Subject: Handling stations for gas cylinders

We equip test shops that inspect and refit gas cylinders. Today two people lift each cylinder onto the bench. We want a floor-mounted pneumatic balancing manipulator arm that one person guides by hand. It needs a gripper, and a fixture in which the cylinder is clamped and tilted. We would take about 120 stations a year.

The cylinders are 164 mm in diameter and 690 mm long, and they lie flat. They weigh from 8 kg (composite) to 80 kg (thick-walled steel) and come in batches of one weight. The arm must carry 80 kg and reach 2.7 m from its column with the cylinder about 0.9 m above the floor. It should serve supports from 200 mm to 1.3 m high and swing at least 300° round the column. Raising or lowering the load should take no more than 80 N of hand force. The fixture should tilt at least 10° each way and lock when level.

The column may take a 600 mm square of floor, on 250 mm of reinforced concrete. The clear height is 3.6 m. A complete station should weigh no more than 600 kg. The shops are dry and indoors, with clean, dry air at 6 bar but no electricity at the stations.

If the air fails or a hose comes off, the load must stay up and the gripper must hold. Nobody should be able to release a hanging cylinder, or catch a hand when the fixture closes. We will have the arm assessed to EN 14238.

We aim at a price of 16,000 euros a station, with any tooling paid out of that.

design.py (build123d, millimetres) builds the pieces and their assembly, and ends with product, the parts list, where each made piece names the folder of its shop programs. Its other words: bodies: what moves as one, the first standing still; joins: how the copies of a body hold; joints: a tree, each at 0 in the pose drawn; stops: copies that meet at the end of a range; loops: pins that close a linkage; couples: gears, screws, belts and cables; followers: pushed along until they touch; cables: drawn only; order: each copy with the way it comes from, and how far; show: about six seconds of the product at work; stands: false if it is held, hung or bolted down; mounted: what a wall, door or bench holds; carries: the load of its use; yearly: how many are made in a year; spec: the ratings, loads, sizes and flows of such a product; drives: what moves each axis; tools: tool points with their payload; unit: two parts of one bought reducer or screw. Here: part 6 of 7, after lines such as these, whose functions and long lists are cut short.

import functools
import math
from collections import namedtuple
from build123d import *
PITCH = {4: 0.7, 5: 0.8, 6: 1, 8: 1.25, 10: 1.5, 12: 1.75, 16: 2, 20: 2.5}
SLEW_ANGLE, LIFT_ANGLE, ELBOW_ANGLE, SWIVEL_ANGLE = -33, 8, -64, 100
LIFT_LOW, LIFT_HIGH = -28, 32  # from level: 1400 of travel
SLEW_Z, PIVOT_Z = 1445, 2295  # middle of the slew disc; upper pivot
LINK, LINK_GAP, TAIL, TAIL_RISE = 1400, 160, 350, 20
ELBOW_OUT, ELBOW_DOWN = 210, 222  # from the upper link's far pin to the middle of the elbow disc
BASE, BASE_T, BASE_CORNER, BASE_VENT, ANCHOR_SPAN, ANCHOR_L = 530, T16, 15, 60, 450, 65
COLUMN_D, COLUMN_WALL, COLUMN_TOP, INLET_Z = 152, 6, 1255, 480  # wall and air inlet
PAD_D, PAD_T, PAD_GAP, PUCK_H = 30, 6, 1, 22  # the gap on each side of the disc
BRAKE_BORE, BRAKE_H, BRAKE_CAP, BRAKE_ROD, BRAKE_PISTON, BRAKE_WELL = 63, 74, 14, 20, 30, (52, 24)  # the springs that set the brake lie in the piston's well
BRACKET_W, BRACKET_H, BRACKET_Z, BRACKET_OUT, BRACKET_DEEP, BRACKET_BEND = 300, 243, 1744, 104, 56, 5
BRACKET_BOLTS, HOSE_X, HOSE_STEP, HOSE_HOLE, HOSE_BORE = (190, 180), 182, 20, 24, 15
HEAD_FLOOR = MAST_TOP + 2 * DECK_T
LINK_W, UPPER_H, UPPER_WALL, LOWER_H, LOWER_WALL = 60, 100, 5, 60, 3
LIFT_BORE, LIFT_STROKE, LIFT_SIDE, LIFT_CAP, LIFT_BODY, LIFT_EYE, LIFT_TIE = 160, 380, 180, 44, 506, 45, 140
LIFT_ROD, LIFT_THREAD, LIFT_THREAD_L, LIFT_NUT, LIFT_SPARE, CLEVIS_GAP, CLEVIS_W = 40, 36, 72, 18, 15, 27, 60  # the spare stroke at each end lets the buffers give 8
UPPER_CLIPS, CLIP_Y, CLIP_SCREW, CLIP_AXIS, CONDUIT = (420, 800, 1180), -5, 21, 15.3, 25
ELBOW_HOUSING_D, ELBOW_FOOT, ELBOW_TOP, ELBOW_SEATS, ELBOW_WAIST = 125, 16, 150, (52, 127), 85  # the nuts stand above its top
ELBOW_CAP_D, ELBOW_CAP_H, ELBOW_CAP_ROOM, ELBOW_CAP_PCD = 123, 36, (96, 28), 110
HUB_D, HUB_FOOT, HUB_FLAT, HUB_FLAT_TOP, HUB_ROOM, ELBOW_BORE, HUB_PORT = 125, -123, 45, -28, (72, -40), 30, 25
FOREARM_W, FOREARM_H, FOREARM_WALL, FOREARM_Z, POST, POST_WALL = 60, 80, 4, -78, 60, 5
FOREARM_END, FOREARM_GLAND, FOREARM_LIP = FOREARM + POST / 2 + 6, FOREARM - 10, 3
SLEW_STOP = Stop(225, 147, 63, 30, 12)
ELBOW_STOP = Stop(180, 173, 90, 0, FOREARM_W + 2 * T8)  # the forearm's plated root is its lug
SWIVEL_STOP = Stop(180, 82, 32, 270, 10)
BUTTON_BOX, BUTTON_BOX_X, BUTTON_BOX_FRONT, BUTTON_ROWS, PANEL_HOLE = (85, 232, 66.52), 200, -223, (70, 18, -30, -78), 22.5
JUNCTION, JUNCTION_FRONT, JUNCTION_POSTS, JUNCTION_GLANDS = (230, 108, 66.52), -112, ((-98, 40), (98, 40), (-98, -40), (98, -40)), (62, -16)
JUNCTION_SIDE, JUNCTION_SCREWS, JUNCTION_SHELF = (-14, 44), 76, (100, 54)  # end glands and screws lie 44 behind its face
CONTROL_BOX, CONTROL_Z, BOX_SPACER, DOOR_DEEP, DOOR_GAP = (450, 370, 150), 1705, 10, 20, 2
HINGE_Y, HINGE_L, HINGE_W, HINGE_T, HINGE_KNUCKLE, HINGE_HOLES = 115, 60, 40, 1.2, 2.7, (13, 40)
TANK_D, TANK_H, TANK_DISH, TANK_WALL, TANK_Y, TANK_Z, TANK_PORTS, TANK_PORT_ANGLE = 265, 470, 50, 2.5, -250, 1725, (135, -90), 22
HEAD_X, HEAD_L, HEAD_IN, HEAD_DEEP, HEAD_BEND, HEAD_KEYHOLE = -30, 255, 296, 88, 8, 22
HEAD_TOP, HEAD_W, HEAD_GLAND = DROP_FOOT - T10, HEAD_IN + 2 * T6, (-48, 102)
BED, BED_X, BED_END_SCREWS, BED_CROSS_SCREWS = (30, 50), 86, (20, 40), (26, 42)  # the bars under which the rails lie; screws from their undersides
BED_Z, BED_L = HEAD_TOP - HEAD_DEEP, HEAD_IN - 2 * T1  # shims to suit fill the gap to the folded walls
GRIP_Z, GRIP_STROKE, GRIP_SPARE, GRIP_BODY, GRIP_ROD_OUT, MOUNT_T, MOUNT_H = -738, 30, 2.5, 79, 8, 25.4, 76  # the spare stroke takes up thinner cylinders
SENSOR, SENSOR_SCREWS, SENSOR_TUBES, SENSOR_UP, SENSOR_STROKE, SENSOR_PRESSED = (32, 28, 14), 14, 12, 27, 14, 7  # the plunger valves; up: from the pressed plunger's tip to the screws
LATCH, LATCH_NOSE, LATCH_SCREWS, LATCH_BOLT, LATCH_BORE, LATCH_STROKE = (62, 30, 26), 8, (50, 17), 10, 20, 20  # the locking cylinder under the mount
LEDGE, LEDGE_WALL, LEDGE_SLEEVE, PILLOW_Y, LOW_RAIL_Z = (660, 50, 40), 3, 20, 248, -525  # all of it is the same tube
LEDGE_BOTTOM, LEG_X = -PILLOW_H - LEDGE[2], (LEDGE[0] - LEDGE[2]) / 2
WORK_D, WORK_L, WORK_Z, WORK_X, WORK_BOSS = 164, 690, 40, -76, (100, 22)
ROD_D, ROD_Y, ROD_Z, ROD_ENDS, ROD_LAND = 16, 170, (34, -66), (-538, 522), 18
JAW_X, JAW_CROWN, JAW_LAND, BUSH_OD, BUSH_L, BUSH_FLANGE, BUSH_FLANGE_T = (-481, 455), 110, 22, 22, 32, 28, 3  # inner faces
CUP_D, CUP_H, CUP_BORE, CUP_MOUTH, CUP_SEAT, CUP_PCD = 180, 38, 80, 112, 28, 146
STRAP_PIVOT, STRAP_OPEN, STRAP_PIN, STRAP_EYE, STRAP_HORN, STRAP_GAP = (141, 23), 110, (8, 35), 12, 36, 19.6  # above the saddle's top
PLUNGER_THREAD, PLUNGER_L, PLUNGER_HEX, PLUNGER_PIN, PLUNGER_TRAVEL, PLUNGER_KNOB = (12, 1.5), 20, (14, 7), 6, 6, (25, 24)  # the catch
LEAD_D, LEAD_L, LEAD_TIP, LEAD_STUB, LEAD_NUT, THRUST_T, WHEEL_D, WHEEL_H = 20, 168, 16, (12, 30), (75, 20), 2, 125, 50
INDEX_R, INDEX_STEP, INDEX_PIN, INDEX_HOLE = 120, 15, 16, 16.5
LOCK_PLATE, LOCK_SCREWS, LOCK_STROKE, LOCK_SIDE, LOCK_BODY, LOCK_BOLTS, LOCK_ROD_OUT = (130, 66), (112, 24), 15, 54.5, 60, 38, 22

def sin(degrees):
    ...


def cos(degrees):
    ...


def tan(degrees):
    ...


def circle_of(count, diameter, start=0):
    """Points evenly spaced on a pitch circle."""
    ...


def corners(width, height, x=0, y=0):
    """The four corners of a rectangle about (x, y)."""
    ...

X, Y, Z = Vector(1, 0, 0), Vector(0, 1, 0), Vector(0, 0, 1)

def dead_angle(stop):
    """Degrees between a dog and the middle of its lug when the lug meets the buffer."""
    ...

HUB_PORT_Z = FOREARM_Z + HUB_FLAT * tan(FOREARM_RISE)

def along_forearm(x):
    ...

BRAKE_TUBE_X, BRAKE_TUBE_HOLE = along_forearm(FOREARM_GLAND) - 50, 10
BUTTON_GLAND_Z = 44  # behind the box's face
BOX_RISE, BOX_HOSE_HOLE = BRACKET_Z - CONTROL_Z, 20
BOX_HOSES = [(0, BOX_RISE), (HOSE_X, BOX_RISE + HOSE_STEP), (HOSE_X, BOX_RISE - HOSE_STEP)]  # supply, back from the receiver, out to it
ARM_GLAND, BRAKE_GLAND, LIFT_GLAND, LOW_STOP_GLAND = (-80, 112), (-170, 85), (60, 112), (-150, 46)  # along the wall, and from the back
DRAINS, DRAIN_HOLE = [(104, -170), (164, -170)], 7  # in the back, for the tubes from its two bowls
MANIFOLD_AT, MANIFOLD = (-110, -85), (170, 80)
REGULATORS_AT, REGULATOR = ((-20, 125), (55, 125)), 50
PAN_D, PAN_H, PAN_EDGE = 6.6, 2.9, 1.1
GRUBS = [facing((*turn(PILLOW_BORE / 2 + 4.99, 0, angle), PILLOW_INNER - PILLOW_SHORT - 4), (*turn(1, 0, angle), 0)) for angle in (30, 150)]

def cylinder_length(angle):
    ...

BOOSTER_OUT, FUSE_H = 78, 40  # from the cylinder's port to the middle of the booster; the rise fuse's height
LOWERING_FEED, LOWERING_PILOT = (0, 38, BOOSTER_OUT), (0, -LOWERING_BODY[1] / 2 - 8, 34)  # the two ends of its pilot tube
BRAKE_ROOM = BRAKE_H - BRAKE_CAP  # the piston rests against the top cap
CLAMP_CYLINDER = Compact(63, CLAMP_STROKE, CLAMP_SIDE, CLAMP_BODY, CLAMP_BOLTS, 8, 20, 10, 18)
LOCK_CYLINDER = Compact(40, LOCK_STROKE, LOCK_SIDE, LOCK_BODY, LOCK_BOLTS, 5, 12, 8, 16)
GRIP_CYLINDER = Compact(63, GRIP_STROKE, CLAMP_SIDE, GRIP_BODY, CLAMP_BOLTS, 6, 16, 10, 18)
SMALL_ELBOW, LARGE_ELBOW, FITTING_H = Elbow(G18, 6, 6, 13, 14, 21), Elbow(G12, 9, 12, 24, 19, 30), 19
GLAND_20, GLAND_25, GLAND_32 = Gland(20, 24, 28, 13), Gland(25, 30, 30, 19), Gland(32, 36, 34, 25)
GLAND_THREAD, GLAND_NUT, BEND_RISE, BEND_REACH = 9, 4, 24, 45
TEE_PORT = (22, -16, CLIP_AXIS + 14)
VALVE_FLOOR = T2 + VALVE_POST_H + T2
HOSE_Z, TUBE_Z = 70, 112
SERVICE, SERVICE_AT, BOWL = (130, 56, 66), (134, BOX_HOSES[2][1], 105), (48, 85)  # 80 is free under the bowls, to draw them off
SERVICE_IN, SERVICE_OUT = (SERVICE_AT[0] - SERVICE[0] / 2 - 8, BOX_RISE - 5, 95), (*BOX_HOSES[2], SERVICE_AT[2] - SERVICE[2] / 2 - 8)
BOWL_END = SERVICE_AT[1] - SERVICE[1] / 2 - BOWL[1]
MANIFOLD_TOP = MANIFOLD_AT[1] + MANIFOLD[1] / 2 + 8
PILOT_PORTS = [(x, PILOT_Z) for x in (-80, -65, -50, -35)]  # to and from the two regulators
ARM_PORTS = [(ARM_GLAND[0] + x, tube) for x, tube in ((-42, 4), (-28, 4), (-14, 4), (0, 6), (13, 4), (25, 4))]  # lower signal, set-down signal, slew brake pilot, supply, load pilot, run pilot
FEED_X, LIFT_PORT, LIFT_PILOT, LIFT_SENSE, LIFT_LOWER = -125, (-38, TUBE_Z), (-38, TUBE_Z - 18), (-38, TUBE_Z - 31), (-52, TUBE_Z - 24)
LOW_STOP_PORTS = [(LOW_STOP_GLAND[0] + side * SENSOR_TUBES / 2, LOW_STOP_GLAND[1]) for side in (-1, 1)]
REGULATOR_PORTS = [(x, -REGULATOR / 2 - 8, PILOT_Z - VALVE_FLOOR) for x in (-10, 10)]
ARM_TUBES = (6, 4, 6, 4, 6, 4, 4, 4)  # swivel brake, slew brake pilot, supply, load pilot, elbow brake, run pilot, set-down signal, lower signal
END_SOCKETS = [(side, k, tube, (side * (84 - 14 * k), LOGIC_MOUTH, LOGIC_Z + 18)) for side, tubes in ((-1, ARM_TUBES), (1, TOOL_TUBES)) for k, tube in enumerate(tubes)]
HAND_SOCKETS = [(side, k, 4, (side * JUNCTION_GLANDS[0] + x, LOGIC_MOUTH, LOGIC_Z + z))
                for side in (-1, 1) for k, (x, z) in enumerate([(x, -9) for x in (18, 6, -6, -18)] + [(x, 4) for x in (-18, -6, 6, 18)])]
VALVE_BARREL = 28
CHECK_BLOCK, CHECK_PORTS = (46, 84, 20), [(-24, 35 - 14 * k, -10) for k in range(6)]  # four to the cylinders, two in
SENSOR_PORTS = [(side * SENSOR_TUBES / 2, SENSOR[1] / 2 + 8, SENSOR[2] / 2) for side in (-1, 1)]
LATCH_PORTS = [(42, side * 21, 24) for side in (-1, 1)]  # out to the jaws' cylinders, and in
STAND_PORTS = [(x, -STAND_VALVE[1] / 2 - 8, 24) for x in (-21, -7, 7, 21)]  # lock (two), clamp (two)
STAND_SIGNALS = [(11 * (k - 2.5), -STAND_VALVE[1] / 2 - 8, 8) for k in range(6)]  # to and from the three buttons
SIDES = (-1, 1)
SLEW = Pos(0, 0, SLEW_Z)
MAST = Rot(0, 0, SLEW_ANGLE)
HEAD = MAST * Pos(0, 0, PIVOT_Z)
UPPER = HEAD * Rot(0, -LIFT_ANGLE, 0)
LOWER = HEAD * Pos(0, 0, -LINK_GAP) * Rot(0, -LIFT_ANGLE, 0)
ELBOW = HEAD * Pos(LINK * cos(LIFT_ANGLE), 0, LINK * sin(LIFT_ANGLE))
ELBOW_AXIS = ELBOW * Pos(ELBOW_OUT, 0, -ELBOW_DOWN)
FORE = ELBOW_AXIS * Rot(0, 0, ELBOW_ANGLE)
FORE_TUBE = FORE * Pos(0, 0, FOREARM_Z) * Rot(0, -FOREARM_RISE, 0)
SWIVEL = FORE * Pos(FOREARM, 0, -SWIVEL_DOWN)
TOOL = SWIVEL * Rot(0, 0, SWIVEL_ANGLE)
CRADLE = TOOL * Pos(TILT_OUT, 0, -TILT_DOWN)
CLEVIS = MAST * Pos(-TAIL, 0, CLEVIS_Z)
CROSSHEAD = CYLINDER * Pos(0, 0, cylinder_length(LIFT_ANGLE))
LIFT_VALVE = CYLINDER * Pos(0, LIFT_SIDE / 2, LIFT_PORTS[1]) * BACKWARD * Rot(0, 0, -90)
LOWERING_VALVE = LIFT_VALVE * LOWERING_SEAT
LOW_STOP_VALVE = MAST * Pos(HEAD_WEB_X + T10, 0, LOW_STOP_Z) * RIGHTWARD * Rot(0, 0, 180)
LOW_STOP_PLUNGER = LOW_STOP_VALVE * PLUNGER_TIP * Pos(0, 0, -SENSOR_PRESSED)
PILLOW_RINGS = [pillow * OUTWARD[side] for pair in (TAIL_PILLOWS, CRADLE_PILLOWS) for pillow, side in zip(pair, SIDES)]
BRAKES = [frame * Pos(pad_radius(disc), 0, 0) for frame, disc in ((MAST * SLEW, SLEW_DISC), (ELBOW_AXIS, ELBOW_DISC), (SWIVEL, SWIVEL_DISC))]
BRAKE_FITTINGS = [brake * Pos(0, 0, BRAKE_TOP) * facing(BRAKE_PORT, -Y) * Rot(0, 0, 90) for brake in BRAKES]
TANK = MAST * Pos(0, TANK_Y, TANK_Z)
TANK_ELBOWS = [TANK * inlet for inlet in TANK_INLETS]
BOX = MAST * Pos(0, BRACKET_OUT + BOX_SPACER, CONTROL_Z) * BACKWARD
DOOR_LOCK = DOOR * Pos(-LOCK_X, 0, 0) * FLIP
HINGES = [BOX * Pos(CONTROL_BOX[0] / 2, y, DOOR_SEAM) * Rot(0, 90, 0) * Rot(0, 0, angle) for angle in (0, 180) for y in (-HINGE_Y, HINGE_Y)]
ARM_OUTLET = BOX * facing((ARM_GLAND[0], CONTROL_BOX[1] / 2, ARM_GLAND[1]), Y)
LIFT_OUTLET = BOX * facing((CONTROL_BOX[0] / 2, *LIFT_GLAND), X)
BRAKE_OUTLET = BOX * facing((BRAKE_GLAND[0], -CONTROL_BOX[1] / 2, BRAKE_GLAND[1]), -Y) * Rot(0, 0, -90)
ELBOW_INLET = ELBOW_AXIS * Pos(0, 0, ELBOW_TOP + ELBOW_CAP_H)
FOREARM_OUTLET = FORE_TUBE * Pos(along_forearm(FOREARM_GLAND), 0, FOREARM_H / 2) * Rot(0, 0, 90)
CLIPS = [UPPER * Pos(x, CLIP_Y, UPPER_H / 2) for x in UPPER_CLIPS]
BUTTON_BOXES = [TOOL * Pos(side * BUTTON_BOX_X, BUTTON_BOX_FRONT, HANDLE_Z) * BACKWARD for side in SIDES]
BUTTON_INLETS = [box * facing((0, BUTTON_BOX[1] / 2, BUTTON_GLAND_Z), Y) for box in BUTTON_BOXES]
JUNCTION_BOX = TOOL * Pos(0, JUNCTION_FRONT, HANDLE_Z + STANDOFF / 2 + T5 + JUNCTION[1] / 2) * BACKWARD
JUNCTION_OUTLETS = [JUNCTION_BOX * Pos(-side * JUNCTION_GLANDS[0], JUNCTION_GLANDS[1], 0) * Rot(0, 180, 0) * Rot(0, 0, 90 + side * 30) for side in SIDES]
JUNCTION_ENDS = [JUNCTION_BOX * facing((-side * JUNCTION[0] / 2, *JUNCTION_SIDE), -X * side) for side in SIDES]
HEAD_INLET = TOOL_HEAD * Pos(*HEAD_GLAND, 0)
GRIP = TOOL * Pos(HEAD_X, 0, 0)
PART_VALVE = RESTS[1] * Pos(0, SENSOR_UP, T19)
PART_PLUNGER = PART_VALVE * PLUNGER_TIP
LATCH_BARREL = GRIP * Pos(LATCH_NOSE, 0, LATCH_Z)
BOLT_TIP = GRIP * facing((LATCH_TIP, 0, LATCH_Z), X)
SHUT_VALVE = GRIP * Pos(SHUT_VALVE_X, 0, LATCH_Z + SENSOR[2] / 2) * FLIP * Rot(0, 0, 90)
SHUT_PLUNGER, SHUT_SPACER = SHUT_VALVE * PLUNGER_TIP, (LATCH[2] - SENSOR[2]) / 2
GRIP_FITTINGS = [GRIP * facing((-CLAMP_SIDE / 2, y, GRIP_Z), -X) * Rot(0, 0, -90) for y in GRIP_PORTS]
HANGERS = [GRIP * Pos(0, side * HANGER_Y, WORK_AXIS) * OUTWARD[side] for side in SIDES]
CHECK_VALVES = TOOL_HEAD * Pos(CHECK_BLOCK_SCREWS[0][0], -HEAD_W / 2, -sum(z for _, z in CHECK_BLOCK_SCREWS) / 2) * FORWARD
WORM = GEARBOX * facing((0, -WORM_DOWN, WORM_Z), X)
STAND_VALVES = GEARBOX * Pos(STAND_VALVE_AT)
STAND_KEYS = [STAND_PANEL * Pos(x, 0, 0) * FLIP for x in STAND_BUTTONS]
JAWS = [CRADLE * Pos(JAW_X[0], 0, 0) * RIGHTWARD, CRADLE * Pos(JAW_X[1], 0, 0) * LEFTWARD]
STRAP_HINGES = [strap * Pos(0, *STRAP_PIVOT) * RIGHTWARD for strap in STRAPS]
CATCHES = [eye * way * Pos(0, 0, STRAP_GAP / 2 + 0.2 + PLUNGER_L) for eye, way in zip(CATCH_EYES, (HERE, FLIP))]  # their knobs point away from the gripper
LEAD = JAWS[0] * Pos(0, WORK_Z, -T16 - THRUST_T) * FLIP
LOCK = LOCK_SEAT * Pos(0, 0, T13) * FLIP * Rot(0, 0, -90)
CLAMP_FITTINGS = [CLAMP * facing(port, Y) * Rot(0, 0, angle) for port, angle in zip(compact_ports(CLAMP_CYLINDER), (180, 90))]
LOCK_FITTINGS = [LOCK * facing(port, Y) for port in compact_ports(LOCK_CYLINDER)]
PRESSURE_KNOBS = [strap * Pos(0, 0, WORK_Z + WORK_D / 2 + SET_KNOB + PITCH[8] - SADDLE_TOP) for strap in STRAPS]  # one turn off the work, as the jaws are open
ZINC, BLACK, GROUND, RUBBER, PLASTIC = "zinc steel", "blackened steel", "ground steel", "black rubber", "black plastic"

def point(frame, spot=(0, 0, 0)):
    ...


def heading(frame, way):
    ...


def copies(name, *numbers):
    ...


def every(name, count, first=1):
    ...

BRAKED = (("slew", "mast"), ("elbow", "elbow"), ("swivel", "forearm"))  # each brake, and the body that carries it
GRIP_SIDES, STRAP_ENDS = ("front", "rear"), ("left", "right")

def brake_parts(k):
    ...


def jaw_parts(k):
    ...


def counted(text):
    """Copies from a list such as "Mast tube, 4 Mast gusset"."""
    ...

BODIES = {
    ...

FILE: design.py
    **{f"{end} catch": [f"Catch pin-{k}"] for k, end in enumerate(STRAP_ENDS, 1)},
    "clamp jaw": jaw_parts(2) + counted("Clamp rod, 2 Clamp washer, Clamp screw"),
    "screw jaw": jaw_parts(1),
    "handwheel": counted("Lead screw, Thrust washer, Lead washer, Lead end screw, Handwheel, Handwheel pin"),
    "lock pin": counted("Lock rod, Lock pin"),
    **{f"pressure knob {k}": [f"Pressure knob-{k}"] for k in (1, 2)},
    **{f"{name} caliper": brake_parts(k) for k, (name, _) in enumerate(BRAKED, 1)},
    **{f"{name} puck": [f"Brake piston-{k}", f"Brake puck-{k}"] for k, (name, _) in enumerate(BRAKED, 1)},
}


def joined(how, first, others):
    return [[a, b, how] for a in counted(first) for b in counted(others)]


def paired(how, firsts, seconds):
    return [[a, b, how] for a, b in zip(firsts, seconds, strict=True)]


WELDS = [  # MIG fillets; TIG on the handlebar and the thin sheet; projection welds under the nuts
    ("Base plate", "Column tube, 4 Base gusset"), ("Column tube", "4 Base gusset, Column flange, 8 Flange gusset"), ("Column flange", "8 Flange gusset"), ("Slew spindle", "Spindle flange"),
    ("Mast tube", "Mast flange, Deck plate, 4 Mast gusset, 2 Mast bracket, Cylinder lug, Lug yoke"), ("Cylinder lug", "Mast flange, Lug yoke"), ("Deck plate", "4 Mast gusset"), ("2 Head cheek", "Deck plate-2, 2 Head web, Head cap"),
    ("Upper link", "Link eye-1, Link eye-3, 2 Tail plate"), ("2 Tail plate", "Tail shelf, 2 Stop pad"), ("Lower link", "Link eye-2, Link eye-4"),
    ("2 Elbow cheek", "Elbow web, Elbow housing"), ("Elbow housing", "Elbow brake bracket"), ("Forearm", "Elbow spindle, Forearm cap, Post, 2 Root plate"), ("Elbow spindle", "2 Root plate"),
    ("Swivel brake bracket", "Post, Swivel spindle"),
    ("Spindle flange", "Slew stop block"), ("2 Elbow cheek, Elbow web", "Elbow stop block"), ("Slew disc", "Slew stop lug"), ("Swivel disc", "Swivel stop lug"),
    ("Drop tube", "Drop flange, 4 Drop gusset, Foot plate, 4 Foot gusset, Standoff"), ("Drop flange", "4 Drop gusset"), ("Foot plate", "4 Foot gusset"), ("Standoff", "Standoff plate, Junction shelf"),
    ("Handle upright", "2 Handle bow, Handle plate"), ("Handle bow-1", "Handle bow-2, 2 Box tab"), ("Handle bow-2", "Box tab-3, Box tab-4"), ("Control box", "Lock keeper"),
    ("Hanger-1", "Carriage plate-1, 2 Hanger rib"), ("Carriage plate-1", "2 Hanger rib, Latch lug-1"), ("Hanger-2", "Carriage plate-2, Hanger rib-3, Hanger rib-4"), ("Carriage plate-2", "Hanger rib-3, Hanger rib-4, Latch lug-2"),
    ("Ledge-1", "2 Stand leg, 2 Ledge sleeve, Lock bracket"), ("Ledge-2", "Stand leg-3, Stand leg-4, Ledge sleeve-3, Ledge sleeve-4, Gear bracket"),
    ("Stand rail-1", "2 Stand leg"), ("Stand rail-2, Stand panel", "Stand leg-3, Stand leg-4"), ("Stand tie-1", "Stand leg-1, Stand leg-3"), ("Stand tie-2", "Stand leg-2, Stand leg-4"),
    *zip(every("Stand leg", 4), every("Stand foot", 4)), ("Side plate-1", "Axle"), ("Side plate-2", "Drive axle, 2 Tilt stop"),
    ("Strap-1", "Weld nut-1, 2 Hinge lug, Catch lug-1"), ("Strap-2", "Weld nut-2, Hinge lug-3, Hinge lug-4, Catch lug-2"), ("Lock plate", "Lock guide"),
]
# Screws in tapped holes, set screws and the studs of the pads, grips and lock pin go in with thread locker; the bearings are packed with grease.
JOINS = [
    *[join for first, others in WELDS for join in joined("weld", first, others)],
    *[join for name in ("Slew", "Elbow", "Swivel") for join in joined("press", f"{name} housing", f"2 {name} bearing cup, {name} seal")],
    *paired("press", every("Link bearing outer", 8), copies("Link eye", 1, 1, 2, 2, 3, 3, 4, 4)),
    *paired("press", every("Jaw bush", 8), copies("Jaw", 1, 1, 1, 1, 2, 2, 2, 2)),
    *joined("press", "2 Deck plate", "2 Deck pin"), *joined("press", "Cylinder lug", "Clevis bush"), *joined("press", "Lock guide", "2 Guide bush"),
    *paired("press", ["Lead screw-1", "Tilt worm-1"], every("Handwheel pin", 2)), *joined("press", "Elbow spindle", "Hub plug"),
    *paired("press", counted("Slew stop block, Elbow stop block"), every("Stop dog", 2)), *joined("press", "Slew housing, Slew disc", "2 Slew disc pin"),
    *paired("press", counted("2 Stop dog, Swivel dog"), counted("Slew buffer, Stop buffer, Swivel buffer")), *joined("press", "Cylinder mount", "4 Bed dowel"),
    *paired("press", every("Lift stop", 4), every("Lift buffer", 4)), *paired("press", copies("Ledge", 1, 2, 1, 2), every("Ledge plug", 4)),
    *paired("press", every("Pad limiter", 8), copies("Grip pad", 1, 1, 1, 1, 2, 2, 2, 2)), *paired("press", every("Rest limiter", 4), copies("Work rest", 1, 1, 2, 2)),
    *paired("press", every("Saddle", 2), every("Strap pin", 2)), *paired("glue", every("Saddle", 2), every("Saddle liner", 2)), *joined("glue", "Receiver", "Receiver plate"),
    *joined("snap", "Clevis pin", "Clevis circlip"), *joined("snap", "Control box", "3 Box grommet, 2 Drain grommet"), *joined("snap", "Valve plate", "Box grommet-4, Box grommet-5, Box grommet-6"),
    *joined("snap", "Mast tube", "Mast grommet"),
    *joined("snap", "Mast bracket-2", "Bracket grommet"), *joined("snap", "Forearm", "Forearm grommet"),
]


def joint(name, kind, on, moves, frame, way, limits=None, **more):
    return {"name": name, "type": kind, "on": on, "moves": moves, "at": point(frame), "axis": heading(frame, way)} | ({"range": list(limits)} if limits else {}) | more


def swing(stop, start, sense):
    """A pivot's range, from one side of its buffer round to the other. start: the disc's angle on the caliper as drawn; sense: -1 where the caliper is what turns."""
    apart = (start + stop.lug_angle - stop.angle) % 360
    return sorted(round(sense * (angle - apart), 2) for angle in (dead_angle(stop), 360 - dead_angle(stop)))


SLEW_RANGE, ELBOW_RANGE, SWIVEL_RANGE = swing(SLEW_STOP, -SLEW_ANGLE, -1), swing(ELBOW_STOP, ELBOW_ANGLE, 1), swing(SWIVEL_STOP, SWIVEL_ANGLE, 1)
LIFT_RANGE = (LIFT_LOW - LIFT_ANGLE, LIFT_HIGH - LIFT_ANGLE)
CLAMP_TRAVEL = JAW_X[1] - CUP_SEAT - WORK_X - WORK_L / 2
SCREW_RANGE = (ROD_ENDS[0] - JAW_X[0] + BUSH_L - BUSH_FLANGE_T, WORK_X - WORK_L / 2 - JAW_X[0] - CUP_SEAT)
WHEEL_RANGE = [360 * travel / PITCH[LEAD_D] for travel in SCREW_RANGE]
DOOR_RANGE = (round(-math.degrees(DOOR_GAP / (CONTROL_BOX[0] + HINGE_KNUCKLE)), 2),
              round(180 - 2 * math.degrees(math.atan2(HINGE_T + PAN_H - HINGE_KNUCKLE, HINGE_HOLES[0] - PAN_D / 2 + PAN_EDGE)), 2))  # until the heads of the hinges' screws meet
GRIP_OPEN, SENSOR_SPARE, LIFT_OUT = GRIP_STROKE - GRIP_SPARE, SENSOR_STROKE - SENSOR_PRESSED, 18  # the lift, in degrees, that takes the work clear of the fixture
UNLATCHED = {"latch": LATCH_STROKE}
CATCHES_OUT = {f"{end} catch": PLUNGER_TRAVEL for end in STRAP_ENDS}
STRAPS_OPEN = {f"{end} strap": STRAP_OPEN for end in STRAP_ENDS}
LIFTED_OUT = CATCHES_OUT | STRAPS_OPEN | {"lift": LIFT_OUT}
GRIPS, JAWS_SHUT = [f"{side} grip" for side in GRIP_SIDES], {"clamp": CLAMP_TRAVEL, "handwheel": WHEEL_RANGE[1], "pressure knob 1": 360, "pressure knob 2": 360}
BRAKE_SET = {f"{name} {part}": travel for name, _ in BRAKED for part, travel in (("float", PAD_GAP), ("brake", 2 * PAD_GAP))}
JOINTS = [
    joint("slew", "hinge", "pedestal", "mast", SLEW, Z, SLEW_RANGE, after=LIFTED_OUT, holds_by="hand"),
    joint("lift", "hinge", "mast", "upper link", HEAD, -Y, LIFT_RANGE, after=CATCHES_OUT | STRAPS_OPEN),
    joint("lower pivot", "hinge", "mast", "lower link", LOWER, -Y),
    joint("level", "hinge", "upper link", "elbow", ELBOW, Y),
    joint("clevis", "hinge", "mast", "lift barrel", CLEVIS, Y),
    joint("stroke", "slide", "lift barrel", "lift rod", CROSSHEAD, Z, [cylinder_length(angle) - cylinder_length(LIFT_ANGLE) for angle in (LIFT_HIGH, LIFT_LOW)]),
    joint("elbow", "hinge", "elbow", "forearm", ELBOW_AXIS, Z, ELBOW_RANGE, after=LIFTED_OUT, holds_by="hand"),
    joint("swivel", "hinge", "forearm", "tool", SWIVEL, Z, SWIVEL_RANGE, after=LIFTED_OUT, holds_by="hand"),
    *[joint(f"{side} grip", "slide", "tool", f"{side} hanger", hanger, Z, (0, GRIP_OPEN), after=UNLATCHED) for side, hanger in zip(GRIP_SIDES, HANGERS)],
    joint("latch", "slide", "tool", "latch bolt", BOLT_TIP, Z, (0, LATCH_STROKE)),
    joint("shut plunger", "slide", "tool", "shut plunger", SHUT_PLUNGER, Z, (-SENSOR_PRESSED, SENSOR_SPARE)),
    joint("low stop plunger", "slide", "mast", "low stop plunger", LOW_STOP_PLUNGER, Z, (0, SENSOR_STROKE)),
    joint("part plunger", "slide", "tool", "part plunger", PART_PLUNGER, Z, (0, SENSOR_SPARE), holds_by="load"),
    joint("lock", "slide", "pedestal", "lock pin", LOCK, -Z, (0, LOCK_STROKE)),
    joint("tilt", "hinge", "pedestal", "cradle", CRADLE, Y, (-INDEX_STEP, INDEX_STEP), after=LIFTED_OUT | {"lock": LOCK_STROKE}, holds_by=["Tilt worm-1", "Tilt gear-1"]),
    joint("tilt wheel", "hinge", "pedestal", "tilt wheel", WORM, Z),
    *[joint(f"{end} strap", "hinge", "cradle", f"{end} strap", STRAP_HINGES[k - 1], -Z, (0, STRAP_OPEN), after={f"{end} catch": PLUNGER_TRAVEL}, holds_by=[f"Catch pin-{k}", f"Saddle-{k}"])
      for k, end in enumerate(STRAP_ENDS, 1)],
    *[joint(f"{end} catch", "slide", f"{end} strap", f"{end} catch", CATCHES[k - 1], Z, (0, PLUNGER_TRAVEL), holds_by=[f"Catch pin-{k}", f"Catch body-{k}"]) for k, end in enumerate(STRAP_ENDS, 1)],
    joint("clamp", "slide", "cradle", "clamp jaw", JAWS[1], Z, (0, CLAMP_TRAVEL)),
    joint("handwheel", "screw", "cradle", "handwheel", LEAD, -Z, WHEEL_RANGE, pitch=PITCH[LEAD_D]),
    joint("screw jaw", "slide", "cradle", "screw jaw", JAWS[0], Z, SCREW_RANGE),
    *[joint(f"pressure knob {k}", "screw", f"{STRAP_ENDS[k - 1]} strap", f"pressure knob {k}", knob, -Z, (-30 * 360, 360), pitch=PITCH[8], comes_out=True) for k, knob in enumerate(PRESSURE_KNOBS, 1)],
    *[joint(f"{name} float", "slide", body, f"{name} caliper", brake, Z, (0, PAD_GAP), holds_by="load") for (name, body), brake in zip(BRAKED, BRAKES)],
    *[joint(f"{name} brake", "slide", f"{name} caliper", f"{name} puck", brake, -Z, (0, 2 * PAD_GAP), after={f"{name} float": PAD_GAP}) for (name, _), brake in zip(BRAKED, BRAKES)],
    joint("door lock", "hinge", "door", "door cam", DOOR_LOCK, -Z, (0, 90), holds_by=["Door lock plug-1", "Door lock-1"]),
    joint("door", "hinge", "mast", "door", HINGES[0] * Pos(0, 0, HINGE_KNUCKLE), Y, DOOR_RANGE, after={"door lock": 90}, holds_by=["Door lock cam-1", "Lock keeper-1"]),
]
STOPS = [
    *[("slew", end, "Slew buffer-1", "Slew stop lug-1") for end in SLEW_RANGE],
    ("lift", LIFT_RANGE[0], "Stop pad-1", "Lift buffer-1"), ("lift", LIFT_RANGE[1], "Stop pad-2", "Lift buffer-2"),
    *[("elbow", end, f"Root plate-{k}", "Stop buffer-1") for k, end in enumerate(ELBOW_RANGE, 1)],
    *[("swivel", end, "Swivel stop lug-1", "Swivel buffer-1") for end in SWIVEL_RANGE], *[("tilt", side * INDEX_STEP, f"Tilt stop-{k}", "Ledge-2") for k, side in enumerate(SIDES, 1)],
    *[(f"{side} grip", GRIP_OPEN, f"Grip rod-{k}", f"Grip barrel-{k}") for k, side in enumerate(GRIP_SIDES, 1)], ("part plunger", SENSOR_SPARE, "Part plunger-1", "Part valve-1"),
    *[(f"{end} strap", angle, f"Strap-{k}", f"Saddle-{k}") for k, end in enumerate(STRAP_ENDS, 1) for angle in (0, STRAP_OPEN)],
    ("clamp", 0, "Clamp rod-1", "Clamp barrel-1"), ("handwheel", WHEEL_RANGE[0], "Jaw bush-1", "End plate-1"),
    *[("lock", end, "Lock rod-1", "Lock barrel-1") for end in (0, LOCK_STROKE)], *[("latch", end, "Latch bolt-1", "Latch barrel-1") for end in (0, LATCH_STROKE)],
    *[stop for k, (name, _) in enumerate(BRAKED, 1)
      for stop in ((f"{name} float", 0, f"Brake barrel-{k}", f"{name.title()} brake bracket-1"), (f"{name} float", PAD_GAP, f"Brake pad-{k}", f"{name.title()} disc-1"),
                   (f"{name} brake", 0, f"Brake piston-{k}", f"Brake barrel-{k}"), (f"{name} brake", 2 * PAD_GAP, f"Brake puck-{k}", f"{name.title()} disc-1"))],
    ("door", DOOR_RANGE[0], "Door-1", "Control box-1"), ("door", DOOR_RANGE[1], "Hinge screw-5", "Hinge screw-2"),
]

SUPPLY_BAR, BALANCE_BAR, PAYLOAD, LATCH_SPRING, BRAKE_SPRING = 6, 5, 80, 40, 1100  # the brakes' springs when lifted


def drive(name, by, area, speed, lever=1, spring=0):
    """What an air cylinder gives at the working and at the supply pressure; lever in metres, and its own spring in newtons."""
    return {"joint": name, "by": counted(by), "rated": round(area * BALANCE_BAR / 10 * lever - spring), "peak": round(area * SUPPLY_BAR / 10 * lever - spring), "speed": speed}


DRIVES = [
    drive("lift", "Lift barrel, Lift rod", math.pi / 4 * (LIFT_BORE**2 - LIFT_ROD**2), 20, TAIL / 1000),
    *[drive(f"{side} grip", f"Grip barrel-{k}, Grip rod-{k}", math.pi / 4 * (GRIP_CYLINDER.bore**2 - GRIP_CYLINDER.rod**2), 50) for k, side in enumerate(GRIP_SIDES, 1)],
    drive("latch", "Latch barrel, Latch bolt", math.pi / 4 * (LATCH_BORE**2 - LATCH_BOLT**2), 100, spring=LATCH_SPRING),
    drive("clamp", "Clamp barrel, Clamp rod", math.pi / 4 * CLAMP_CYLINDER.bore**2, 50),
    drive("lock", "Lock barrel, Lock rod", math.pi / 4 * (LOCK_CYLINDER.bore**2 - LOCK_CYLINDER.rod**2), 50),
    *[drive(f"{name} brake", f"Brake barrel-{k}, Brake piston-{k}", math.pi / 4 * (BRAKE_BORE**2 - BRAKE_ROD**2), 20, spring=BRAKE_SPRING) for k, (name, _) in enumerate(BRAKED, 1)],
]

def run(body, frame, radius, *points):
    """A hose's way along straight lines, with its corners rounded to this radius."""
    spots = [Vector(p) for p in points]
    ways = [(b - a).normalized() for a, b in zip(spots, spots[1:])]
    through = [(spots[0], ways[0])]
    for spot, before, after in zip(spots[1:], ways, ways[1:]):
        reach = radius * tan(before.get_angle(after) / 2)
        through += [(spot - before * reach, before), (spot + after * reach, after)]
    return bow(body, frame, *through, (spots[-1], ways[-1]))


def bow(body, frame, *through):
    """A hose's way through (point, direction) pairs."""
    return [[body, point(frame, spot), heading(frame, way)] for spot, way in through]


def hose(d, *ways, finish=RUBBER):
    return {"d": d, "finish": finish, "through": [spot for way in ways for spot in way]}


def backwards(way):
    return [[body, spot, [-v for v in direction]] for body, spot, direction in reversed(way)]


def out_of_gland(body, frame, size):
    return run(body, frame, 0, (0, 0, size.height - 18), (0, 0, size.height))


def out_of_bend(body, frame):
    return run(body, frame, 0, (BEND_REACH - 20, 0, BEND_RISE), (BEND_REACH, 0, BEND_RISE))


def out_of_elbow(body, frame, size=SMALL_ELBOW, straight=0):
    return run(body, frame, 0, (size.reach - 13, 0, size.height), (size.reach + straight, 0, size.height))


def round_receiver(k, r, side_z, front_z):
    """From the back of the control box behind the mast, between the receiver's feet, and round it to one of its ports; the two cross on the way."""
    start, z, lane = BOX_HOSES[k + 1][1] + CONTROL_Z, BOX_HOSES[2 - k][1] + CONTROL_Z, (TANK_Y + TANK_D / 2 - BRACKET_OUT) / 2
    climb = (TANK_PORTS[k] + TANK_Z - z) / 200
    return (bow("mast", MAST, ((8 - 16 * k - HOSE_X, 25, (start + z) / 2), (0, -1, (z - start) / 90))) + run("mast", MAST, 36, (-HOSE_X, -55, z), (-HOSE_X, lane, z), (60, lane, z))
            + bow("mast", TANK, ((r, 0, side_z), (0, -1, climb)), ((r * cos(32), -r * sin(32), front_z), (-sin(32), -cos(32), climb))) + backwards(out_of_elbow("mast", TANK_ELBOWS[k], LARGE_ELBOW)))


def panel_tube(box, row, x):
    """From a hand valve up the box into its gland."""
    y, layer, inlet = BUTTON_ROWS[row], 43 + 5 * row, BUTTON_GLAND_Z + 4.2 * (row - 1.5)
    return hose(4, run("tool", box, 14, (x, y, VALVE_BARREL - 9), (x, y, layer), (x, 85, layer)), run("tool", box, 0, (0.44 * x, 104, inlet), (0.44 * x, 124, inlet)), finish=BLUE)


BLUE, PALE, MAST_AXIS, SOCKET = "#2f6fb5 plastic", "#c8c8c4 plastic", -BRACKET_OUT - BOX_SPACER, 9
BUNDLE = [*circle_of(7, 14), (0, 0)]  # the tubes side by side in a conduit or a spindle
BOX_TOP, BOX_SIDE = CONTROL_BOX[1] / 2, CONTROL_BOX[0] / 2
FOREARM_TOP = along_forearm(FOREARM_GLAND)
ARM_BUNDLE = [(-7.5, 0), *corners(8, 10)[:2], (0, 0), *corners(8, 10)[2:]]
UNDER_HEAD = corners(8, 8, *HEAD_GLAND)  # shut, back from the shut valve, open, to the part valve
HEAD_LANE, CRADLE_LANE = BED_Z + BED[1] + 12, -100  # over the rails' beds; under the saddles and the jaw


def through_the_forearm(k):
    x, y = BUNDLE[k]
    lane = HUB_PORT_Z + x
    return (bow("elbow", FORE, ((x, y, ELBOW_TOP + ELBOW_CAP_H + 8), -Z), ((x, y, ELBOW_TOP - 4), -Z)) + run("forearm", FORE, 22, (x, y, 0), (x, y, lane), (HUB_FLAT + 5, y, lane))
            + run("forearm", FORE_TUBE, 22, (200, y, x), (FOREARM_TOP - x, y, x), (FOREARM_TOP - x, y, FOREARM_H / 2 + 10)))


def end_tube(side, k, tube, socket):
    """From the logic block down, and out through the gland in that end of the box."""
    (x, y, z), (a, b) = socket, BUNDLE[k]
    lane = (JUNCTION_SIDE[0] + a, JUNCTION_SIDE[1] + b)
    return hose(tube, run("tool", JUNCTION_BOX, 3 * tube, (x, y + SOCKET, z), (x, y - 5, z), (x, *lane), (side * (JUNCTION[0] / 2 + 10), *lane)), finish=BLUE)


def hand_tube(side, k, tube, socket):
    """From the logic block down, and forward through the gland of a button box's arch."""
    (x, y, z), (a, b) = socket, circle_of(8, 11.2, 22.5)[k]
    lane = (side * JUNCTION_GLANDS[0] + a, JUNCTION_GLANDS[1] + b)
    return hose(tube, run("tool", JUNCTION_BOX, 3 * tube, (x, y + SOCKET, z), (x, y - 5, z), (*lane, z), (*lane, -10)), finish=BLUE)


def seen_from(base, frame, spot=(0, 0, 0)):
    return (base.inverse() * frame * Pos(spot)).position


def check_port(k):
    return seen_from(GRIP, CHECK_VALVES, CHECK_PORTS[k]) - Y * SOCKET


def shut_line():
    (x, y), port = UNDER_HEAD[0], check_port(4)
    return run("tool", GRIP, 18, (x, y, HEAD_TOP), (x, y, HEAD_LANE - 3), (port.X, y, HEAD_LANE - 3), (port.X, y, port.Z), port)


def latch_port(k):
    return seen_from(GRIP, LATCH_BARREL, LATCH_PORTS[k]) - Z * SOCKET


def to_latch():
    """The opening line goes to the locking cylinder first."""
    (x, y), end = UNDER_HEAD[2], latch_port(1)
    return run("tool", GRIP, 18, (x, y, HEAD_TOP), (x, y, HEAD_LANE), (end.X, y, HEAD_LANE), (end.X, end.Y, HEAD_LANE), end)


def from_latch():
    start, port, x, y = latch_port(0), check_port(5), -BED_X - BED[0] / 2 - 20, -HEAD_GLAND[1]
    return run("tool", GRIP, 18, start, (start.X, start.Y, HEAD_LANE), (start.X, y, HEAD_LANE), (x, y, HEAD_LANE), (x, y, port.Z), (port.X, y - 26, port.Z), port)


def to_grip_cylinder(k):
    port, end = check_port(k), seen_from(GRIP, GRIP_FITTINGS[k], (SMALL_ELBOW.reach - 13, 0, SMALL_ELBOW.height))
    return run("tool", GRIP, 18, port, (port.X, end.Y - 45, port.Z), (port.X, end.Y, HEAD_LANE), (end.X, end.Y, HEAD_LANE), end)


def out_of_part_valve(k, lane):
    """Up to a lane over the head's end, clear of the rest's screws."""
    end, x = seen_from(GRIP, PART_VALVE, SENSOR_PORTS[k]) - Z * SOCKET, HEAD_L / 2 + 10
    return [end, end + Z * 18, (x, end.Y, end.Z + 42), (x, end.Y, lane)]


def out_of_shut_valve(k, lane):
    """Through the work rest, and up to a lane over the head's other end."""
    end, x = seen_from(GRIP, SHUT_VALVE, SENSOR_PORTS[k]) + X * SOCKET, -HEAD_L / 2 - 5
    return [end, (x, end.Y, end.Z), (x, end.Y, lane)]


def sensor_tubes():
    """From the gland to the part valve, on to the shut valve, and back."""
    (x0, y0), (x1, y1), high = UNDER_HEAD[3], UNDER_HEAD[1], HEAD_LANE + 6
    feed, back = out_of_part_valve(1, HEAD_LANE), out_of_shut_valve(0, high)
    return [run("tool", GRIP, 12, *feed, (feed[-1][0], y0, HEAD_LANE), (x0, y0, HEAD_LANE), (x0, y0, HEAD_TOP)),
            run("tool", GRIP, 12, *out_of_part_valve(0, high), *reversed(out_of_shut_valve(1, high))),
            run("tool", GRIP, 12, *back, (back[-1][0], y1, high), (x1, y1, high), (x1, y1, HEAD_TOP))]


def low_stop_tube(k):
    """From the manifold up through the box's top, and over the deck's edge to the head's front."""
    (x, z), end, side = LOW_STOP_PORTS[k], seen_from(MAST, LOW_STOP_VALVE, SENSOR_PORTS[1 - k]) + Z * SOCKET, 2 * k - 1
    lane, height = LOW_STOP_GLAND[0] + 2.5 * side, HEAD_FLOOR
    top, out = seen_from(MAST, BOX, (lane, BOX_TOP, z)), end.X + 27.5 - 2.5 * side
    return (run("mast", BOX, 0, (x, MANIFOLD_TOP - SOCKET, z), (x, 0, z)) + run("mast", BOX, 0, (lane, 150, z), (lane, BOX_TOP, z))
            + run("mast", MAST, 12, top + Z * GLAND_20.height, (top.X, top.Y, height), (out, end.Y, height), (end.X, end.Y, height), end))


def stand_port(k):
    return seen_from(CRADLE, STAND_VALVES, STAND_PORTS[k]) + Z * SOCKET


def button_tube(k):
    """From the stand's valve under the rear rail, and into the back of a button; the farthest runs on top."""
    start, end = seen_from(CRADLE, STAND_VALVES, STAND_SIGNALS[k]) + Z * SOCKET, seen_from(CRADLE, STAND_KEYS[k // 2], (10 * (k % 2) - 5, 0, SOCKET - VALVE_BARREL))
    y, z = end.Y - 28, start.Z - 24 - 5 * k
    return run("pedestal", CRADLE, 12, start, (start.X, start.Y, z), (start.X, y, z), (end.X, y, z), (end.X, y, end.Z), end)


def lock_tube(k):
    """Down the stand's rear leg, over its tie, and up the front leg."""
    start, end, x, low = stand_port(k), seen_from(CRADLE, LOCK_FITTINGS[k], (0, 0, FITTING_H - 16)), LEG_X - LEDGE[2] / 2 - 5 - 7 * k, LOW_RAIL_Z + 30
    z = start.Z - 35 - 8 * k
    return run("pedestal", CRADLE, 20, start, (start.X, start.Y, z), (x, start.Y, z), (x, start.Y, low), (x, end.Y, low), (x, end.Y, end.Z), end)


def to_cradle(k, y, *on):
    """From the stand's valve in a slack loop under the side plate, and on under the jaw."""
    start = stand_port(k)
    return (run("pedestal", CRADLE, 50, start, (start.X, start.Y, -240), (start.X + 30, start.Y - 100, -240))
            + run("cradle", CRADLE, 25, (start.X + 130, y, CRADLE_LANE - 50), (start.X + 130, y, CRADLE_LANE), *on))


def drain_tube(k):
    """From a bowl out through the back of the box, to drip beside the slew disc."""
    (x, y), z, end = DRAINS[k], SERVICE_AT[2], BOX_SIDE - 15 + 5 * k
    return run("mast", BOX, 12, (x, BOWL_END - 8 + SOCKET, z), (x, y, z), (x, y, 5 * k - 21), (end, y, 5 * k - 21), (end, y - 45, 5 * k - 21))


CLAMP_PORT = seen_from(CRADLE, CLAMP_FITTINGS[0], (0, 0, SMALL_ELBOW.height))
LOWERING_END = seen_from(LIFT_VALVE, LOWERING_VALVE, LOWERING_PILOT) - Z * SOCKET

# The control is all air: one supply of 6 bar, 800 litres a minute at the most, and no electrics. Tubes that lie in a conduit are drawn only where they leave it
# Supply: inlet in the column, 12 mm hose up the slew spindle to the service unit, on to the receiver, and from its top to the manifold.
# Lift: the run valve feeds the lift valve (12 mm); the load selector gives it the empty or the loaded regulator's pressure as its pilot (6 mm); a 4 mm tube brings the cylinder's pressure back,
# and another pilots the lowering valve. The blocking valve shuts by its spring unless feed and pilot are both there; the pressure monitor shuts the run valve under 5 bar.
# Speed: the lift valve's fuse shuts at 0.6 m/s of fall or of rise, and the rise fuse then traps the cap side's air too: with 8 kg on the 80 kg setting the arm stops within 0.35 m.
# Arm: a 6 mm supply goes out through the arm conduit, the elbow's spindle, the forearm and the long bow to the logic block; five 4 mm signals (run, load, lower, slew brake, set-down) lie beside it.
# Hand valves: two 4 mm tubes each, in the arches. Left: the clamp button and the three brake selectors. Right: stop, the second hand's sprung selector, grip or release, and lift hold.
# Brakes: 6 mm tubes from the logic block leave the conduit at the forearm's end (swivel) and at the tee on the upper link (elbow); the slew brake is fed from under the control box.
# This air holds the brakes off; where it fails or is vented, their springs set them.
# Gripper: both hands work it. The closing line (6 mm) goes to the check valve block, the opening line there by way of the locking cylinder, and four tubes go on to the cylinders.
# When both jaws are shut, that cylinder's spring shoots its bolt through their lugs: the work then hangs on steel, whatever tube fails.
# Taking up: the part valve and the shut valve, which only the shot bolt presses, lie in series (4 mm). Their signal sets the load memory.
# While both hands then still hold "grip", the load pilot turns the load selector to the loaded regulator and opens the build-up valve: the lift's pilot rises over 3 s through the ramp throttle.
# When either hand lets go, the build-up valve shuts and keeps the lift's pilot where it is.
# Setting down: "release" sends the lower signal through the low stop valve. It shuts the blocking valve and opens the lowering valve, whose throttle lets out 0.47 litres a second:
# the arm sinks at 0.1 m/s with any load. In free air its weight keeps the cylinder within 0.3 bar of the empty pressure or above it. The set-down valve, which the lower signal feeds,
# switches 0.5 bar under the empty pressure, where a support carries the work and part of the arm; that clears the load memory, turns the load selector back to the empty regulator and opens the gripper. Letting go of either hand stops the sinking.
# Some 20 mm before the arm lands on its own buffers, the lower link presses the low stop valve, which cuts and vents the lower signal: the gripper cannot open there.
# The stop button and the lift hold drop the run pilot and the lower signal, so that the lift's air is trapped; the stop button also sets all three brakes. Neither lets the gripper open.
# Fixture: it has its own coupling. One lever works the tilt lock, and the worm holds the cradle at any angle while that is out. The other only chooses the clamp's direction:
# the jaw moves while both shrouded buttons are held, pressed within 0.5 s, and stops when either is let go; the flow controls in its ports set 50 mm/s.
# The fixture's own stop button, or pulling its hose, vents both ends of the clamp; the saddles and straps still hold the work. Only the lock's line has a check valve.
CABLES = [
    hose(12, run("pedestal", Pos(0, 0, BASE_T + INLET_Z), 45, (0, COLUMN_D / 2 - 1, 0), (0, 0, 0), (0, 0, 500)),
         run("mast", BOX, 40, (0, SLEW_Z - CONTROL_Z, MAST_AXIS), (0, BOX_RISE, MAST_AXIS), (0, BOX_RISE, VALVE_FLOOR + 7), (0, *SERVICE_IN[1:]), Vector(SERVICE_IN) + X * SOCKET), finish=BLUE),
    hose(12, run("mast", BOX, 0, Vector(SERVICE_OUT) + Z * SOCKET, (*BOX_HOSES[2], -20)), round_receiver(1, TANK_D / 2 + 20, 15, -35)),
    *[hose(4, drain_tube(k), finish=PALE) for k in (0, 1)],
    hose(12, run("mast", BOX, 36, (FEED_X, MANIFOLD_TOP - SOCKET, HOSE_Z), (FEED_X, BOX_HOSES[1][1], HOSE_Z), (*BOX_HOSES[1], HOSE_Z), (*BOX_HOSES[1], -20)), round_receiver(0, TANK_D / 2 + 36, 35, 100)),
    hose(12, run("mast", BOX, 40, (LIFT_PORT[0], MANIFOLD_TOP - SOCKET, LIFT_PORT[1]), (LIFT_PORT[0], *LIFT_GLAND), (100, *LIFT_GLAND)),
         run("mast", BOX, 0, (BOX_SIDE - 20, LIFT_GLAND[0], LIFT_GLAND[1] + 4), (BOX_SIDE + 12, LIFT_GLAND[0], LIFT_GLAND[1] + 4)), finish=BLUE),
    hose(6, run("mast", BOX, 40, (LIFT_PILOT[0], MANIFOLD_TOP - SOCKET, LIFT_PILOT[1]), (LIFT_PILOT[0], LIFT_GLAND[0], LIFT_PILOT[1]), (100, LIFT_GLAND[0], LIFT_PILOT[1])),
         run("mast", BOX, 0, (BOX_SIDE - 20, LIFT_GLAND[0], LIFT_GLAND[1] - 6), (BOX_SIDE + 12, LIFT_GLAND[0], LIFT_GLAND[1] - 6)), finish=BLUE),
    hose(4, run("mast", BOX, 40, (LIFT_SENSE[0], MANIFOLD_TOP - SOCKET, LIFT_SENSE[1]), (LIFT_SENSE[0], LIFT_GLAND[0], LIFT_SENSE[1]), (100, LIFT_GLAND[0], LIFT_SENSE[1])),
         run("mast", BOX, 0, (BOX_SIDE - 20, LIFT_GLAND[0] + 6, LIFT_GLAND[1] - 4), (BOX_SIDE + 12, LIFT_GLAND[0] + 6, LIFT_GLAND[1] - 4)), finish=BLUE),
    hose(4, run("mast", BOX, 40, (LIFT_LOWER[0], MANIFOLD_TOP - SOCKET, LIFT_LOWER[1]), (LIFT_LOWER[0], LIFT_GLAND[0] + 8, LIFT_LOWER[1]), (100, LIFT_GLAND[0] + 8, LIFT_LOWER[1])),
         run("mast", BOX, 0, (BOX_SIDE - 20, LIFT_GLAND[0] + 9, LIFT_GLAND[1] + 1), (BOX_SIDE + 12, LIFT_GLAND[0] + 9, LIFT_GLAND[1] + 1)), finish=BLUE),
    hose(CONDUIT, out_of_gland("mast", LIFT_OUTLET, GLAND_32), run("lift barrel", LIFT_VALVE, 0, (55, 0, BOOSTER_OUT), (42, 0, BOOSTER_OUT))),
    hose(4, run("lift barrel", LIFT_VALVE, 12, Vector(LOWERING_FEED) - Y * SOCKET, (0, LOWERING_END.Y, BOOSTER_OUT), LOWERING_END), finish=BLUE),
    *[hose(4, low_stop_tube(k)) for k in (0, 1)],
    *[hose(6, run("mast", BOX, 20, (x, MANIFOLD_TOP - SOCKET, z), (x, lane, z), (at[0] + port[0], lane, z), (at[0] + port[0], at[1] + port[1] + SOCKET, z)), finish=BLUE)
      for (x, z), lane, (at, port) in zip(PILOT_PORTS, (65, 15, 0, -15), [(at, port) for at in REGULATORS_AT for port in REGULATOR_PORTS])],
    *[hose(tube, run("mast", BOX * Pos(x, 0, ARM_GLAND[1]), 0, (0, MANIFOLD_TOP - SOCKET, 0), (0, 0, 0)),
           run("mast", BOX * Pos(ARM_GLAND[0] + a, 0, ARM_GLAND[1] + b), 0, (0, 150, 0), (0, BOX_TOP + 10, 0)), finish=BLUE) for (x, tube), (a, b) in zip(ARM_PORTS, ARM_BUNDLE)],
    hose(6, run("mast", BOX, 0, (BRAKE_GLAND[0], MANIFOLD_TOP - MANIFOLD[1] - 16 + SOCKET, BRAKE_GLAND[1]), (BRAKE_GLAND[0], -BOX_TOP - 10, BRAKE_GLAND[1])), finish=BLUE),
    hose(GLAND_20.bore, out_of_bend("mast", BRAKE_OUTLET), run("mast", MAST, 45, (170, 125, 1496), (170, 64, 1496), (174, 64, 1660), (180, -59, 1660), (180, -59, 1605))),
    hose(6, run("slew caliper", BRAKE_FITTINGS[0], 0, (42 + BRAKE_ROOM, 0, SMALL_ELBOW.height), (8, 0, SMALL_ELBOW.height)), finish="#d8452a plastic"),
    hose(CONDUIT, out_of_gland("mast", ARM_OUTLET, GLAND_32), bow("mast", MAST, ((0, 200, 2015), (-1, -0.3, 0.3)), ((-80, 150, 2150), (0, -0.2, 1))), bow("upper link", UPPER, ((140, 95, 90), (1, -0.2, 0))),
         run("upper link", UPPER, 0, (UPPER_CLIPS[0] - 30, CLIP_Y, UPPER_H / 2 + CLIP_AXIS), (UPPER_CLIPS[2] + 15, CLIP_Y, UPPER_H / 2 + CLIP_AXIS)),
         bow("elbow", ELBOW, ((-40, 88, 20), (1, 0.25, -0.55)), ((240, 90, -58), (1, -0.05, 0)), ((368, 45, 35), (0, -0.25, 1)), ((295, 15, 128), (-1, -0.2, 0)), ((ELBOW_OUT, 0, 40), -Z)),
         backwards(out_of_gland("elbow", ELBOW_INLET, GLAND_32))),
    hose(6, run("upper link", CLIPS[2] * Pos(TEE_PORT), 0, (-11, 0, 0), (0, 0, 0)), bow("elbow", ELBOW, ((-50, -70, 45), (1, -0.1, -0.2)), ((90, -74, -30), (1, 0, -0.3)), ((300, -62, -40), X)),
         backwards(out_of_elbow("elbow caliper", BRAKE_FITTINGS[1], straight=BRAKE_ROOM))),
    *[hose(tube, through_the_forearm(k), finish=BLUE) for k, tube in enumerate(ARM_TUBES) if k],
    hose(6, run("forearm", FORE_TUBE, 18, (FOREARM_TOP - BUNDLE[0][0], 0, 50), (FOREARM_TOP - BUNDLE[0][0], 0, 15), (BRAKE_TUBE_X, 0, 15), (BRAKE_TUBE_X, 0, 44)),
         bow("forearm", SWIVEL, ((-48, -30, 352), (0.5, -1, 0)), ((30, -82, 280), (0.6, -0.1, -1))), backwards(out_of_elbow("swivel caliper", BRAKE_FITTINGS[2], straight=BRAKE_ROOM))),
    hose(CONDUIT, out_of_bend("forearm", FOREARM_OUTLET), bow("forearm", TOOL, ((160, 0, 295), (1, -0.1, -1.1))), bow("tool", TOOL, ((362, -50, -200), (0, -0.1, -1)), ((245, -68, -442), (-1, 0, -0.3))),
         backwards(out_of_gland("tool", JUNCTION_ENDS[1], GLAND_32))),
    *[end_tube(*socket) for socket in END_SOCKETS], *[hand_tube(*socket) for socket in HAND_SOCKETS],
    *[hose(GLAND_25.bore, out_of_bend("tool", outlet), bow("tool", TOOL, ((side * 31, -138, -382), Z), ((side * 95, -150, -320), (side, -0.25, 0)), ((side * 138, -162, -312), (side, -0.25, 0))),
           backwards(out_of_gland("tool", inlet, GLAND_25))) for side, outlet, inlet in zip(SIDES, JUNCTION_OUTLETS, BUTTON_INLETS)],
    *[panel_tube(box, row, side * 5) for box in BUTTON_BOXES for row in range(4) for side in SIDES],
    hose(CONDUIT, out_of_gland("tool", JUNCTION_ENDS[0], GLAND_32), bow("tool", TOOL, ((-255, 18, -490), (0, 1, -0.4)), ((-172, 102, -525), (1, 0.05, -0.1))), backwards(out_of_gland("tool", HEAD_INLET, GLAND_32))),
    *[hose(6, way, finish=PALE) for way in (shut_line(), to_latch(), from_latch())],
    *[hose(6, to_grip_cylinder(k), finish=PALE) for k in range(4)],
    *[hose(4, way, finish=PALE) for way in sensor_tubes()],
    *[hose(4, button_tube(k), finish=PALE) for k in range(6)],
    *[hose(6, lock_tube(k), finish=PALE) for k in (0, 1)],
    hose(6, to_cradle(2, 100, (CLAMP_PORT.X, 100, CRADLE_LANE), (CLAMP_PORT.X, 100, CLAMP_PORT.Z), (CLAMP_PORT.X, 8, CLAMP_PORT.Z)), finish=PALE),
    hose(6, to_cradle(3, 93, (556, 93, CRADLE_LANE), (556, 93, 30), (620, 46, 55), (760, 46, 55)), bow("cradle", CRADLE, ((792, 24, 75), (0, -1, 0.8))),
         backwards(out_of_elbow("cradle", CLAMP_FITTINGS[1])), finish=PALE),
]


def put(parts, frame=None, way=Z, travel=80):
    """One step of the assembly: what goes in, and the way that it comes from."""
    names = [parts] if parts[0] == "@" else counted(parts) if isinstance(parts, str) else parts
    return {"put": names} | ({"from": heading(frame, way), "travel": travel} if frame else {})


def move(frame, way, length):
    return [round(length * v, 4) for v in heading(frame, way)]


def fed_in(name, frame, way, lift, sides, first=1):
    """Fasteners in a tight place: each comes from its own side, and then along its axis."""
    return [{"put": [f"{name}-{k}"], "path": [move(frame, way, lift), move(frame, (x, y, 0), 400)]} for k, (x, y) in enumerate(sides, first)]


def group(name, *steps):
    return {"group": name, "steps": list(steps)}


def from_both(name, frame, first=1, travel=80):
    """Two copies, from the front and from the back."""
    return [put(f"{name}-{first + k}", frame, Y * side, travel) for k, side in enumerate(SIDES)]


def fit_bearing(name, k, cups):
    return put(f"{name} bearing cup-{k}, {name} bearing cone-{k}", cups[k - 1], Z, 120)


def fit_eye(k, frame):
    front, back = 2 * k - 1, 2 * k
    return [put(f"Link bearing outer-{front}, Link bearing inner-{front}", frame, -Y), put(f"Bearing spacer-{k}", frame, Y), put(f"Link bearing outer-{back}, Link bearing inner-{back}", frame, Y)]


def fit_pin(k):
    return [put(f"Link pin-{k}", MAST, Y, 140), put(every("Pin head screw", 2, 2 * k - 1), MAST, Y), put(f"Pin cap-{k}", MAST, -Y), put(f"Pin screw-{k}", MAST, -Y)]


def fit_brake(k):
    brake = BRAKES[k - 1]
    return [group(f"brake cylinder {k}", put(f"Brake barrel-{k}, Brake piston-{k}"), put(f"Brake puck-{k}", brake, -Z), put(f"Brake fitting-{k}", brake, -Y)),
            group(f"caliper jaw {k}", put(f"Caliper jaw-{k}"), put(f"Brake pad-{k}", brake)),
            put(f"Caliper-{k}", brake, X, 120), put(every("Brake sleeve", 4, 4 * k - 3), brake, Z, 20), put(f"@brake cylinder {k}", brake, Z, 60), put(every("Brake screw", 4, 4 * k - 3), brake, Z, 105),
            {"put": [f"@caliper jaw {k}"], "path": [move(brake, -Z, 17), move(brake, X, 200)]}, put(f"Caliper bolt-{k}", brake, -Y), put(f"Caliper nut-{k}", brake, Y)]


def fit_gland(gland, lock_nut, frame):
    return [put(gland, frame, Z, 30), put(lock_nut, frame, -Z, 10)]


def fit_pillow(name, k, rings):
    place = PILLOW_RINGS[rings - 1]
    return [put(f"{name} pillow block-{k}, Pillow outer ring-{rings}, Pillow inner ring-{rings}", place), *[put(f"Pillow set screw-{n}", place * grub) for n, grub in enumerate(GRUBS, 2 * rings - 1)]]


def build_button_box(k):
    box, valves = BUTTON_BOXES[k - 1], ("Clamp button, 3 Brake selector", "Stop button, Hold selector, 2 Tool selector")[k - 1]
    return group(f"button box {k}", put(f"Button box-{k}"), put(valves, box, -Z), put(every("Panel nut", 4, 4 * k - 3), box), *fit_gland(f"Medium gland-{k}", f"Medium gland nut-{k}", BUTTON_INLETS[k - 1]),
                 put(every("Cover post", 2, 2 * k - 1), box), put(every("Post screw", 2, 2 * k - 1), box, -Z))


def build_jaw(k):
    jaw = JAWS[k - 1]
    return group(f"jaw {k}", put(f"Jaw-{k}"), put(every("Jaw bush", 4, 4 * k - 3), jaw), put(f"Jaw cup-{k}", jaw), put(every("Cup screw", 3, 3 * k - 2), jaw, -Z))
